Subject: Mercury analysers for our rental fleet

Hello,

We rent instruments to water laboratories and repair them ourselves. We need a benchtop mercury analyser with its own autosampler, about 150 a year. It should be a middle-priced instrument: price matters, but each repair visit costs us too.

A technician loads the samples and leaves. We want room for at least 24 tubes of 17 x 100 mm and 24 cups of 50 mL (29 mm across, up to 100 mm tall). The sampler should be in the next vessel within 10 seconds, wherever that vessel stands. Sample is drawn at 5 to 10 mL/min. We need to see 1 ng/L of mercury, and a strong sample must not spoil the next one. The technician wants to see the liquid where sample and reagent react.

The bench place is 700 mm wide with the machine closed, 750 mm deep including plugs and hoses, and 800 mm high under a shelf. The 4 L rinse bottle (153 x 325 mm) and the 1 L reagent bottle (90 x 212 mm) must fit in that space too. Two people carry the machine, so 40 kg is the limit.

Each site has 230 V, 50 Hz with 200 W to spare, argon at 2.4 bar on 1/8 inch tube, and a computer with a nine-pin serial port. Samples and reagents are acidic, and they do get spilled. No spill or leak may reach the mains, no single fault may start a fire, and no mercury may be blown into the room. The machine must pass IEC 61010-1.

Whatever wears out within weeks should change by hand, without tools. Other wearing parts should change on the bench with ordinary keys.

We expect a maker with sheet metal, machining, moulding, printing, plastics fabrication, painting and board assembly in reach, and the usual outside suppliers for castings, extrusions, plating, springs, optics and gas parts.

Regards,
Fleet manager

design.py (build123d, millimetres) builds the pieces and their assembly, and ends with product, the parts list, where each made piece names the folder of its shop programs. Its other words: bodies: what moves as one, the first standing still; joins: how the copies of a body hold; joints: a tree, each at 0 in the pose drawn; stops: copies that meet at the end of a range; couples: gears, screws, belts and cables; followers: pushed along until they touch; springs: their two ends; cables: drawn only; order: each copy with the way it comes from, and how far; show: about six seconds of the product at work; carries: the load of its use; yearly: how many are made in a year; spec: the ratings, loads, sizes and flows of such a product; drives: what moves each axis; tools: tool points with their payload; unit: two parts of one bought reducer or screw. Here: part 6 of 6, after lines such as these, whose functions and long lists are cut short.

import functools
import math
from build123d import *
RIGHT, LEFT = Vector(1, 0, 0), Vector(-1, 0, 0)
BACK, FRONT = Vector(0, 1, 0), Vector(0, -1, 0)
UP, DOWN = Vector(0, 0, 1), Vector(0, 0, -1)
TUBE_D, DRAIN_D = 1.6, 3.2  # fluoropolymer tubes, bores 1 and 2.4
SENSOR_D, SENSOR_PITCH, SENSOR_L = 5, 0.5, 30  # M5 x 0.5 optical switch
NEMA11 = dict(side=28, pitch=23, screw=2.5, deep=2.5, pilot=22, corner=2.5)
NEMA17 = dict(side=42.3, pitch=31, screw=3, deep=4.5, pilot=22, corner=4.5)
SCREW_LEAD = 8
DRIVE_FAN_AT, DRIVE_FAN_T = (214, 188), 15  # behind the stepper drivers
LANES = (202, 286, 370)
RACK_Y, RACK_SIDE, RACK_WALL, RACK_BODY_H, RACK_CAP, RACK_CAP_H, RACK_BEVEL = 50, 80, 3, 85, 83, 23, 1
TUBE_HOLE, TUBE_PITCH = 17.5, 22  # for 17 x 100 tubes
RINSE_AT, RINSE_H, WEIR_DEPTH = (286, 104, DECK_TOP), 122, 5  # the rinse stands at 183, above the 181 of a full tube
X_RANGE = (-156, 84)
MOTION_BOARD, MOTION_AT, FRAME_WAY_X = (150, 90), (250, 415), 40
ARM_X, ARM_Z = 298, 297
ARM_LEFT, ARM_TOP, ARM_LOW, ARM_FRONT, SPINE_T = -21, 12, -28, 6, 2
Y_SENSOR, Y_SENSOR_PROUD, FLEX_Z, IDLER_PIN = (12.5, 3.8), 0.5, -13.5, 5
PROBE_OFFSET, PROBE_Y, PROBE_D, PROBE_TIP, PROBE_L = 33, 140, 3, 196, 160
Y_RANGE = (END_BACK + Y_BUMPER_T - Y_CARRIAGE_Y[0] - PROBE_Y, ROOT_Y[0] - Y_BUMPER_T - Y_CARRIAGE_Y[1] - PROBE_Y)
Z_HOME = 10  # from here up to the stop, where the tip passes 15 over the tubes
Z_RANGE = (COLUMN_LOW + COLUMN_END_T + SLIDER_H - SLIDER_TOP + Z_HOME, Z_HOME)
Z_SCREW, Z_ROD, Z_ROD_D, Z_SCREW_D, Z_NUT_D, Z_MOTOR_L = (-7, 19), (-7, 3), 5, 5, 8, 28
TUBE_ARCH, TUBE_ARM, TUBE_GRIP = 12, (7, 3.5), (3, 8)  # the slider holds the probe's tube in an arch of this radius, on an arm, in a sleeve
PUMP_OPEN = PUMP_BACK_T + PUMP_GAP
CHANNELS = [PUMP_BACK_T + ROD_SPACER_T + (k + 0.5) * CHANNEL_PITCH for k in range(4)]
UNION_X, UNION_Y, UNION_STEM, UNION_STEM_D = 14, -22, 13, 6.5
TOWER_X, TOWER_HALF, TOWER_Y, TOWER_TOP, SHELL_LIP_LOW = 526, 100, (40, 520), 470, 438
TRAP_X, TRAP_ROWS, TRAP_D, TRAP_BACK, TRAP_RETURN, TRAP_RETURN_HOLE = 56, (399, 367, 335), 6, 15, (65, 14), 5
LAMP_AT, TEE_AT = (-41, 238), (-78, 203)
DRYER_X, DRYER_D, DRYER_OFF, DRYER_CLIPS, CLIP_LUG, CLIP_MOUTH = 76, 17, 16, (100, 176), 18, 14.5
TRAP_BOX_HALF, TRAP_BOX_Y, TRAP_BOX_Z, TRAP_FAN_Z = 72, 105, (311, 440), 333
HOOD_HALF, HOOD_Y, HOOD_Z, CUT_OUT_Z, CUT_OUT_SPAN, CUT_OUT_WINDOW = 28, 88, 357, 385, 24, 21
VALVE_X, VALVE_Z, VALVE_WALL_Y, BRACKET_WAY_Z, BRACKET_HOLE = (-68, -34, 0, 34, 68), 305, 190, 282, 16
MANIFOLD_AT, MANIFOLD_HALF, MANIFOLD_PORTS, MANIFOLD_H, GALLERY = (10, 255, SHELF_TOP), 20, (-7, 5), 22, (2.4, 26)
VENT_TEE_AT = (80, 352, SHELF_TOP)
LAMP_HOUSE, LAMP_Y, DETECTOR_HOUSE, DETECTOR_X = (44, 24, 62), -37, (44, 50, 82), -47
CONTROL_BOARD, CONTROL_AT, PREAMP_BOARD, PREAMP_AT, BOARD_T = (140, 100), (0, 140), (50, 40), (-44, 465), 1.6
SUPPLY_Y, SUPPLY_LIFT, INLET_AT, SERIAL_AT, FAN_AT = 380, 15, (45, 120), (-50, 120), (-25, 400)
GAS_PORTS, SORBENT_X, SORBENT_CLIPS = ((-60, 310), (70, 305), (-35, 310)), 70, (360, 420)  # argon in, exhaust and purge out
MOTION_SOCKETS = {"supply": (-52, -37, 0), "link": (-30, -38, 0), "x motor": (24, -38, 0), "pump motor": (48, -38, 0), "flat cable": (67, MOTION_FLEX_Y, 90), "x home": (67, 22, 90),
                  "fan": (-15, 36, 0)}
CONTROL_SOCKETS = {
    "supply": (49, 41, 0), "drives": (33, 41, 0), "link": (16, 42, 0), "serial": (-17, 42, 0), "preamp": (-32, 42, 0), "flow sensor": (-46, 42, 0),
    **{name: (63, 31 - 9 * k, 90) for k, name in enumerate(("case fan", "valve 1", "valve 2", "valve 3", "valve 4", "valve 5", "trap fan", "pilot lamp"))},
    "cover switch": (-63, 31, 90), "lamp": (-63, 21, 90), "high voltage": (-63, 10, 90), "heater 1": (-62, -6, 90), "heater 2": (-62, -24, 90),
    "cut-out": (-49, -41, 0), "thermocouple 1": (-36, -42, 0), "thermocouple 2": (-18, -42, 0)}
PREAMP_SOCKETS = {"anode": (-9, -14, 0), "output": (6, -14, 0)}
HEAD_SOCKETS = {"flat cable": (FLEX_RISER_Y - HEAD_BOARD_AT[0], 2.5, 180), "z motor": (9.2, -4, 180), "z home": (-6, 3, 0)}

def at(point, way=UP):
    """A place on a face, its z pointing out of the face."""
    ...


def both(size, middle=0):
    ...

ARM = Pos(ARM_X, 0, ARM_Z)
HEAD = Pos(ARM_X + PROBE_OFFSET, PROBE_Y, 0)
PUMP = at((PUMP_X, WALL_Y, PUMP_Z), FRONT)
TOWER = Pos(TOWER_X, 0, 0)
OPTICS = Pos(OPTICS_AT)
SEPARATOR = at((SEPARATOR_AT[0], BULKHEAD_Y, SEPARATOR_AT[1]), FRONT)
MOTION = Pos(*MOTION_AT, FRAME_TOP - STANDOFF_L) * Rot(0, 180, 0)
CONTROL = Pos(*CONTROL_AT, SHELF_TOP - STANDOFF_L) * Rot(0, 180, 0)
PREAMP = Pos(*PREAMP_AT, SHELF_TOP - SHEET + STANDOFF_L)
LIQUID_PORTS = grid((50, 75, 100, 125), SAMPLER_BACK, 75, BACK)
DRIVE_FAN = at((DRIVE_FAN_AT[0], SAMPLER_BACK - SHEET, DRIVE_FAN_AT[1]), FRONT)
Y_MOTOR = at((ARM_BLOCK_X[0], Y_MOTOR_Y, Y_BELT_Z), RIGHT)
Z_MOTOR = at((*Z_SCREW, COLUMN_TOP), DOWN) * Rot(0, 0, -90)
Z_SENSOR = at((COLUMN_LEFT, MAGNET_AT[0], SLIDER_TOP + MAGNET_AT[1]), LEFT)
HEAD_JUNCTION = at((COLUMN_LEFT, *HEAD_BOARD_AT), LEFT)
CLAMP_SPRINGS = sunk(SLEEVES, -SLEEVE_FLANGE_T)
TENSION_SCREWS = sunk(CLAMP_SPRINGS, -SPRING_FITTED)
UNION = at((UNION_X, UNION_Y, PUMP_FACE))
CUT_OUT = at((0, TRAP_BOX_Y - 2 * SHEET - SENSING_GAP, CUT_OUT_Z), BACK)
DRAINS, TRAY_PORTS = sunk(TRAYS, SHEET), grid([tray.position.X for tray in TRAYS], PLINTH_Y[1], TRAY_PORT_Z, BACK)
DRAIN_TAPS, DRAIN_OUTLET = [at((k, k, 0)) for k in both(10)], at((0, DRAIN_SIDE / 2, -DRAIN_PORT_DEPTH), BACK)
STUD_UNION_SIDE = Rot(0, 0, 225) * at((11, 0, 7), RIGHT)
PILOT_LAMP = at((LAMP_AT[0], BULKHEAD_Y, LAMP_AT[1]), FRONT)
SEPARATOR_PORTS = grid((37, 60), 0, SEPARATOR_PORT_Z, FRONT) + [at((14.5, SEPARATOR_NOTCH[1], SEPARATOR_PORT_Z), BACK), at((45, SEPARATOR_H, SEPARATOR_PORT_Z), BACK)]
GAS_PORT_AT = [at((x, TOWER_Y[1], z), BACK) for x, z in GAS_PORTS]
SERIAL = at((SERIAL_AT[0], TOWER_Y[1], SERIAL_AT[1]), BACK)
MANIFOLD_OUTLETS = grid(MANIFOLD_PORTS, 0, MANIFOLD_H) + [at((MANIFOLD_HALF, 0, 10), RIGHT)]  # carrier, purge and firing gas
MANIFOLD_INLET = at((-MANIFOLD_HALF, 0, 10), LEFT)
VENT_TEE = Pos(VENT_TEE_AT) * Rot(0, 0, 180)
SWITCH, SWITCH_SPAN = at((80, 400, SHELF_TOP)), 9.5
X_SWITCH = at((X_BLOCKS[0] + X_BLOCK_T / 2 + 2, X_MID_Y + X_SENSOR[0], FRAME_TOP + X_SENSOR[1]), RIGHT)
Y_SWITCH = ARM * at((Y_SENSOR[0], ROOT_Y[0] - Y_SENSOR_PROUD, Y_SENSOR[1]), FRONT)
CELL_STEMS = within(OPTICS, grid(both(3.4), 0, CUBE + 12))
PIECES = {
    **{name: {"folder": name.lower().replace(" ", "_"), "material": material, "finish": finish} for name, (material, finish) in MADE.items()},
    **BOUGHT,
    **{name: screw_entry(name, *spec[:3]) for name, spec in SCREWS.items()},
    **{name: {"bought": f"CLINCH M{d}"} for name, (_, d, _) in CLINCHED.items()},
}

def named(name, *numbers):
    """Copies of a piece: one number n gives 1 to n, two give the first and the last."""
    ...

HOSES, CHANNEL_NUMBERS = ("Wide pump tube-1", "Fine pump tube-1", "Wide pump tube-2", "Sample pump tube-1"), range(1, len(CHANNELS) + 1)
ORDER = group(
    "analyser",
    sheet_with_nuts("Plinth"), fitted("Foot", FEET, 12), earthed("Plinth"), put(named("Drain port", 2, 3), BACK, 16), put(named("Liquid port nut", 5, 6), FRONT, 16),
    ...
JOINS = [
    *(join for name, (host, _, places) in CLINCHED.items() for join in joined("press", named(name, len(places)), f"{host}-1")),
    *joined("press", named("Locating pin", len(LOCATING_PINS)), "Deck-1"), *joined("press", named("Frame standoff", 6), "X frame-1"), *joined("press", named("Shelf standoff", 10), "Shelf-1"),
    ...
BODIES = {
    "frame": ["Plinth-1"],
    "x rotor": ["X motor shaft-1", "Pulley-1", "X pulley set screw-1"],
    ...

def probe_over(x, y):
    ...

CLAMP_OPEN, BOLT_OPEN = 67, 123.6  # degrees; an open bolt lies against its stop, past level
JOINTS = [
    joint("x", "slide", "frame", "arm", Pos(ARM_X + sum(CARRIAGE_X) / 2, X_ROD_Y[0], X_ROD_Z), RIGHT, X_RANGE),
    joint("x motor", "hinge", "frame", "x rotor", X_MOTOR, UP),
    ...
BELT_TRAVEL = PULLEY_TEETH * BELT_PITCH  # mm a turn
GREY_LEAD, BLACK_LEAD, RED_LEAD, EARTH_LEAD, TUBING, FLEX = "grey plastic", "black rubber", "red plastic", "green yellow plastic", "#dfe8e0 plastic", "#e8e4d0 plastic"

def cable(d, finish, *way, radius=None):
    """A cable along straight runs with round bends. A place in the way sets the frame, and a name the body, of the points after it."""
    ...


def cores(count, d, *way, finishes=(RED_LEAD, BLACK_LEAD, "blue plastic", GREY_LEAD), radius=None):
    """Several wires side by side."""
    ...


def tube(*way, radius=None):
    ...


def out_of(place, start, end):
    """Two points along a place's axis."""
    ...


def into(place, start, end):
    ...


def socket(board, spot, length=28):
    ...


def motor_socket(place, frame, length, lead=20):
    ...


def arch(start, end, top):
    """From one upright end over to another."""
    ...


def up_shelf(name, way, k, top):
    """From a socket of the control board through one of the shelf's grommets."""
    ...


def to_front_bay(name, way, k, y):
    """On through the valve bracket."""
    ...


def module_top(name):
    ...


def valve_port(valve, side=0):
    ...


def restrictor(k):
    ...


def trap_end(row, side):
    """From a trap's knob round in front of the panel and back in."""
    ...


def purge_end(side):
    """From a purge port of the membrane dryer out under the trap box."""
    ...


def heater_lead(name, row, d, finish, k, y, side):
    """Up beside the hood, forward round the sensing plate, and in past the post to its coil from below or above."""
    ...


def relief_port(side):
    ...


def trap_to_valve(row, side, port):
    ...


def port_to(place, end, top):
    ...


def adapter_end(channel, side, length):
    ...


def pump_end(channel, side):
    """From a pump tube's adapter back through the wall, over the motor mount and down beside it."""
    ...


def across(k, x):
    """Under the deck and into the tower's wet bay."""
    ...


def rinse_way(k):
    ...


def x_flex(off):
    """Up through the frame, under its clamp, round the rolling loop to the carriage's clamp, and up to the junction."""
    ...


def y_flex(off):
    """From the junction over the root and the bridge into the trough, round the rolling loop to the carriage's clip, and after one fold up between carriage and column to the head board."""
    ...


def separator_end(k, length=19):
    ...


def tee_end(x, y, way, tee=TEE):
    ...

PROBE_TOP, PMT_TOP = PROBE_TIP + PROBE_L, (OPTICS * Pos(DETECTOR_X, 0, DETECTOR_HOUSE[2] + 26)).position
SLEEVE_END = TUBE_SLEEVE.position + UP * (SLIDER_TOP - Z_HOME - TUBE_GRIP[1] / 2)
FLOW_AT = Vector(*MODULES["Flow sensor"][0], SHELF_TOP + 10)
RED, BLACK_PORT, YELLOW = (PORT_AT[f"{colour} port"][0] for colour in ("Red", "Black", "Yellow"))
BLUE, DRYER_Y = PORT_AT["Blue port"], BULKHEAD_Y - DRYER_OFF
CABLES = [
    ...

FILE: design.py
    *cores(3, 1, *socket(MOTION, MOTION_SOCKETS["x home"], 20), (FRAME_WAY_X, X_SWITCH.position.Y, 205), *into(X_SWITCH, -SENSOR_L, FRAME_WAY_X - X_SWITCH.position.X)),
    *cores(2, 1.2, *socket(MOTION, MOTION_SOCKETS["fan"], 37), *into(DRIVE_FAN * at((30, 0, DRIVE_FAN_T / 2), RIGHT), 0, 18)),
    *(x_flex(off) for off in both(4)),
    cable(4, BLACK_LEAD, "arm", ARM, (-43, 439, ARM_LOW + 7), *motor_socket(Y_MOTOR * Rot(0, 0, 90), NEMA17, 34)),
    *cores(3, 1, "arm", *out_of(Y_SWITCH, -SENSOR_L, -39), ARM, (Y_SENSOR[0], 450, -12), (-18, 450, ARM_LOW + 4), (-29, 450, ARM_LOW + 4)),
    *(y_flex(off) for off in both(1.5)),
    *cores(3, 0.6, "head", HEAD, *out_of(Z_SENSOR * at((9, 0, 2), RIGHT), 0, 6), (-25, 24.5, 330), (-29, 8, 327), *socket(HEAD_JUNCTION, HEAD_SOCKETS["z home"], 14)[::-1]),
    *cores(4, 0.8, "head", HEAD, *socket(HEAD_JUNCTION, HEAD_SOCKETS["z motor"], 17), *motor_socket(Z_MOTOR, NEMA11, Z_MOTOR_L, 9)),
    # Tower
    *(wire for k, x in enumerate(VALVE_X) for wire in cores(2, 1.2, *to_front_bay(f"valve {k + 1}", k // 3, k % 3, 128), (x, 128, VALVE_Z + 4), (x, VALVE_WALL_Y - 42, VALVE_Z + 4))),
    *(wire for row in (0, 1) for wire in heater_lead("heater", row, 1.8, "white ceramic beads", 2, 94, -1) + heater_lead("thermocouple", row, 0.8, "green glass fibre braid", 4, 99, 1)),
    *cores(2, 1.2, *to_front_bay("trap fan", 0, 3, 130), (-10, 110, 292), (-10, 110, TRAP_FAN_Z - 20)),
    *(cable(1.8, RED_LEAD, *to_front_bay("cut-out", 0, k, y), (-56, y, CUT_OUT_Z), (x, y, CUT_OUT_Z), (x, CUT_OUT.position.Y + 19, CUT_OUT_Z)) for k, x, y in ((5, -6, 136), (6, 6, 140))),
    *cores(2, 1.2, TOWER, *socket(CONTROL, CONTROL_SOCKETS["pilot lamp"], 20), *into(PILOT_LAMP, -18, -30)),
    *cores(2, 1.2, *up_shelf("lamp", 0, 4, 315), module_top("Lamp inverter") + UP * 20, module_top("Lamp inverter")),
    *cores(3, 1, *up_shelf("flow sensor", 1, 6, 310), module_top("Flow sensor") + UP * 21, module_top("Flow sensor")),
    *cores(3, 1, *up_shelf("high voltage", 2, 0, 318), module_top("High voltage module") + UP * 23, module_top("High voltage module")),
    *cores(4, 1, *up_shelf("preamp", 2, 4, 289), (PREAMP_AT[0] + PREAMP_SOCKETS["output"][0], 430, 289), *socket(PREAMP, PREAMP_SOCKETS["output"], 12.5)[::-1]),
    *cores(2, 1.2, *up_shelf("case fan", 2, 2, 325), (0, TOWER_Y[1] - 14, 340), (0, TOWER_Y[1] - 14, FAN_AT[1] - 40)),
    *cores(2, 1.2, *up_shelf("cover switch", 2, 6, 284), (54, 424, 284), *into(SWITCH * at((-10, 8, 3.2), LEFT), 0, 16)),
    cable(4, GREY_LEAD, TOWER, *socket(CONTROL, CONTROL_SOCKETS["serial"], 60), *into(SERIAL, -11.5, -50)),
    *cores(2, 2, TOWER, *arch(module_top("Lamp inverter") + RIGHT * 4, (OPTICS * Pos(0, LAMP_Y, 86)).position, 375)),
    cable(3, RED_LEAD, TOWER, *arch(module_top("High voltage module") + RIGHT * 4, PMT_TOP + RIGHT * 6, 396)),
    cable(2, BLACK_LEAD, TOWER, *arch(PMT_TOP + LEFT * 6, (PREAMP_AT[0] + PREAMP_SOCKETS["anode"][0], 428, 289), 392), *socket(PREAMP, PREAMP_SOCKETS["anode"], 12.5)[::-1]),
    # Sample: probe > union > pump > mixing tee > separator
    #   The arch from the probe to the slider's sleeve moves with the probe, so the glass bears no pull. From there 570 hang free, 60 more than the farthest corner takes; the slack sinks behind the racks
    tube("probe", HEAD, *arch((0, 0, PROBE_TOP), SLEEVE_END + DOWN * 20, PROBE_TOP + TUBE_ARCH + 2), Location(), "head", (372, 112, 236),
         "frame", (356, 86, 178.5), (262, 86, 178.5), (222, 88, 178.5), (196, 104, 178), (190, 106, 90), (154, 108, 84), (150, 165, 100), (156, 208, 141), PUMP, *into(UNION * at((34, 0, 4.5), RIGHT), 0, 20), radius=70),
    tube(PUMP, (UNION_X + UNION_STEM, UNION_Y, PUMP_OPEN + 2), (UNION_X + UNION_STEM, UNION_Y, CHANNELS[3]), (52, 0, CHANNELS[3]), *adapter_end(3, 1, 18)[::-1], radius=5),
    tube(*pump_end(3, -1), *across(0, -82), (-82, 46, 170), *tee_end(8, -13, FRONT)),
    tube(TOWER, *tee_end(19, 0, RIGHT)[::-1], (-50, 30, 170), (-50, 30, 50), *separator_end(0)),
    # Reductant, rinse and drains
    tube(*pump_end(1, 1), *into(LIQUID_PORTS[1], -12, -50)),
    tube(*pump_end(1, -1), *across(1, -90), *into(YELLOW * STUD_UNION_SIDE, -1, 8)),
    tube(TOWER, *out_of(YELLOW, 12, 22), (TEE_AT[0] + 10, 40, 224), *tee_end(8, 13, BACK)),
    tube(*pump_end(0, 1), *into(LIQUID_PORTS[0], -12, -50)),
    tube(*pump_end(0, -1), *rinse_way(0)[::-1]),
    cable(DRAIN_D, TUBING, *rinse_way(1), *into(LIQUID_PORTS[3], -12, -50)),  # the overflow runs off by its own head, 50 mL/min
    tube(*pump_end(2, 1), *across(2, -70), (-40, 44, 50), *separator_end(1)),
    tube(*pump_end(2, -1), *into(LIQUID_PORTS[2], -12, -50)),
    *(cable(DRAIN_D, TUBING, *out_of(drain * DRAIN_OUTLET, 10, 60), *into(rear, -12, -60)) for drain, rear in zip(DRAINS, TRAY_PORTS)),  # what leaks into a tray runs off under the plinth
    # Argon: inlet > argon valve > filter > manifold, with three restrictors. One purges the membrane dryer, one gives the firing gas, and the third the carrier,
    #   which never stops: relief valve > separator > membrane dryer > drying tube > valve 2. So the pump may run at any time.
    #   Collecting: valve 2 > valve 3 > both traps > valve 5 > cell > flow sensor > vent tee > exhaust trap
    #   Firing the traps: firing gas > valve 3, so that dry argon carries the peak; the carrier leaves by valve 2 > valve 4 > vent tee
    #   Strong samples: valve 2 > valve 4 > valve 5, past the traps
    tube(TOWER, *out_of(GAS_PORT_AT[0], -12, -24), (-86, 480, 310), *arch((-86, 270, 310), valve_port(1, -1), 340)[1:]),
    tube(TOWER, *arch(valve_port(1, 1), (-82, MANIFOLD_AT[1], 300), 334), *into(Pos(MANIFOLD_AT) * MANIFOLD_INLET, 38, 62)),
    tube(*purge_end(1), restrictor(1) + UP * 52, restrictor(1)),
    tube(*purge_end(-1), (-64, 260, 352), (-64, 470, 330), *into(GAS_PORT_AT[2], -12, -30)),
    tube(TOWER, *arch(restrictor(0), relief_port(-1), 316)),
    port_to(RED, relief_port(1), 346),
    tube(TOWER, *out_of(RED, 12, 24), (-72, 34, 245), (-60, 34, 205), *separator_end(2), radius=20),
    tube(TOWER, *out_of(BLACK_PORT, 12, 24), (-42, 38, 258), (-25, 48, 228), *separator_end(3), radius=20),
    *(tube(*trap_end(2, side), (side * TRAP_RETURN[0], 99, 300), *into(place, -12, -30)) for side, place in ((-1, BLACK_PORT), (1, BLUE[0]))),
    tube(TOWER, *out_of(BLUE[0], 12, 24), (44, 38, 210), (32, 40, 120), (45, DRYER_Y, 52), (DRYER_X, DRYER_Y, 52), (DRYER_X, DRYER_Y, 68), radius=20),
    tube(TOWER, *out_of(BLUE[1], 12, 24), (DRYER_X, DRYER_Y, 255), (DRYER_X, DRYER_Y, 227), radius=20),
    port_to(BLUE[1], valve_port(2), 356),
    trap_to_valve(0, -1, valve_port(3)), tube(*trap_end(0, 1), *trap_end(1, 1)[:0:-1]), trap_to_valve(1, -1, valve_port(5, -1)),
    tube(TOWER, *arch(valve_port(2, 1), valve_port(3, -1), 334)), tube(TOWER, *arch(valve_port(4, 1), valve_port(5, 1), 340)),
    tube(TOWER, restrictor(2), *arch(restrictor(2) + RIGHT * 10, valve_port(3, 1), 334)),
    tube(TOWER, valve_port(2, -1), valve_port(2, -1) + UP * 40, (0, 200, 362), valve_port(4) + UP * 40, valve_port(4)),
    tube(TOWER, valve_port(4, -1), valve_port(4, -1) + UP * 19, (52, VENT_TEE_AT[1], 341), *tee_end(19, 0, RIGHT, VENT_TEE)),
    tube(TOWER, *arch(valve_port(5), CELL_STEMS[0].position, 370)),
    tube(TOWER, *arch(CELL_STEMS[1].position, FLOW_AT + BACK * 24, 350), FLOW_AT + BACK * 10),
    tube(TOWER, FLOW_AT + FRONT * 10, FLOW_AT + FRONT * 22, (86, 283, 282), (86, 318, 278), *tee_end(8, 13, BACK, VENT_TEE)),
    tube(TOWER, *tee_end(8, -13, FRONT, VENT_TEE)[::-1], (86, 384, 292), (86, 490, 305), *into(GAS_PORT_AT[1], -12, -24)),
    tube(TOWER, *out_of(GAS_PORT_AT[1], 12, 24), (SORBENT_X, TOWER_Y[1] + DRYER_OFF, 322), (SORBENT_X, TOWER_Y[1] + DRYER_OFF, 332)),
]


def flow(of, bar, inlet, outlet):
    return {"of": of, "bar": bar, "in": list((TOWER * inlet).position), "out": list((TOWER * outlet).position), "bore": 1.2}


product = {
    "name": "Mercury analyser with autosampler",
    "yearly": 150,
    "pieces": PIECES,
    "bodies": BODIES,
    "joins": JOINS,
    "joints": JOINTS,
    "stops": [
        {"joint": "x", "at": X_RANGE[0], "between": ["X carriage-1", "X bumper-1"]}, {"joint": "x", "at": X_RANGE[1], "between": ["X carriage-1", "X bumper-3"]},
        {"joint": "y", "at": Y_RANGE[0], "between": ["Y carriage-1", "Y bumper-1"]}, {"joint": "y", "at": Y_RANGE[1], "between": ["Y carriage-1", "Y bumper-3"]},
        {"joint": "z", "at": Z_RANGE[0], "between": ["Z slider-1", "Z column-1"]}, {"joint": "z", "at": Z_RANGE[1], "between": ["Z slider-1", "Z column-1"]},
        {"joint": "door", "at": 0, "between": ["Door strike-1", "Door magnet-1"]},
        *(stop for k, hose in zip(CHANNEL_NUMBERS, HOSES) for stop in (
            {"joint": f"tube clamp {k}", "at": 0, "between": [f"Tube clamp-{k}", hose]}, {"joint": f"swing bolt {k}", "at": BOLT_OPEN, "between": [f"Swing eye-{k}", "Swing stop-1"]})),
    ],
    "followers": [{"joint": f"pressure sleeve {k}", "between": [f"Pressure sleeve-{k}", f"Tube clamp-{k}"], "toward": -1} for k in CHANNEL_NUMBERS],
    "springs": [
        {"copy": f"Clamp spring-{k}", "from": [f"pressure sleeve {k}", list((PUMP * seat).position)], "to": [f"tension screw {k}", list((PUMP * head).position)]}
        for k, seat, head in zip(CHANNEL_NUMBERS, CLAMP_SPRINGS, TENSION_SCREWS)
    ],
    "couples": [
        {"follows": "x motor", "drive": "x", "ratio": -360 / BELT_TRAVEL, "between": ["Pulley-1", "X belt clamp-1"], "belt": "X belt-1"},
        {"follows": "x idler", "drive": "x motor", "between": ["Idler wheel-1", "Pulley-1"], "belt": "X belt-1"},
        {"follows": "y motor", "drive": "y", "ratio": -360 / BELT_TRAVEL, "between": ["Pulley-2", "Y belt clamp-1"], "belt": "Y belt-1"},
        {"follows": "y idler", "drive": "y motor", "between": ["Idler wheel-2", "Pulley-2"], "belt": "Y belt-1"},
        {"follows": "z motor", "drive": "z", "ratio": -360 / SCREW_LEAD, "between": ["Z screw-1", "Z nut-1"], "unit": True},
    ],
    "drives": [
        {"joint": "x", "by": ["X motor-1", "X motor shaft-1"], "rated": 26, "peak": 47, "speed": 150},
        {"joint": "y", "by": ["Y motor-1", "Y motor shaft-1"], "rated": 20, "peak": 31, "speed": 120},
        {"joint": "z", "by": ["Z motor-1", "Z screw-1"], "rated": 10, "peak": 20, "speed": 60},
        {"joint": "pump", "by": ["Pump motor-1", "Pump motor shaft-1"], "rated": 0.6, "peak": 0.9, "speed": 600},
    ],
    "tools": [{"on": "Probe-1", "at": [ARM_X + PROBE_OFFSET, PROBE_Y, PROBE_TIP], "payload_kg": 0.05}],
    "cables": CABLES,
    "order": ORDER,
    "show": [
        {"move": {"z": Z_HOME}, "seconds": 0.3},
        {"move": probe_over(LANES[0] - TUBE_PITCH, RACK_Y), "seconds": 1.1},
        {"move": {"z": Z_RANGE[0] + 2}, "seconds": 1.8},
        {"move": {"pump": 360}, "seconds": 0.7, "steady": True},
        {"move": {"z": Z_HOME}, "seconds": 1.8},
        {"move": probe_over(*RINSE_AT[:2]), "seconds": 0.8},
        {"move": {"z": Z_RANGE[0], "pump": 1080}, "seconds": 1.9},  # deeper than in any sample
    ],
    "carries": [{"on": ["Header-1"], "newtons": 55}],
    "spec": {
        "grams": 31000,
        "volts": 230, "watts": 200, "hot": {"Trap heater-1": 700, "Trap heater-2": 700, **dict.fromkeys(named("Heater support", 4), 250)},  # estimates; the supports are only warmed by the coils
        "flows": [flow("argon", 2.4, Pos(MANIFOLD_AT) * MANIFOLD_INLET * Pos(0, 0, 36), Pos(MANIFOLD_AT) * MANIFOLD_OUTLETS[0] * Pos(0, 0, 8)),
                  flow("argon", 0.3, SEPARATOR * SEPARATOR_PORTS[2] * Pos(0, 0, 8), SEPARATOR * SEPARATOR_PORTS[3] * Pos(0, 0, 8))],
    },
}
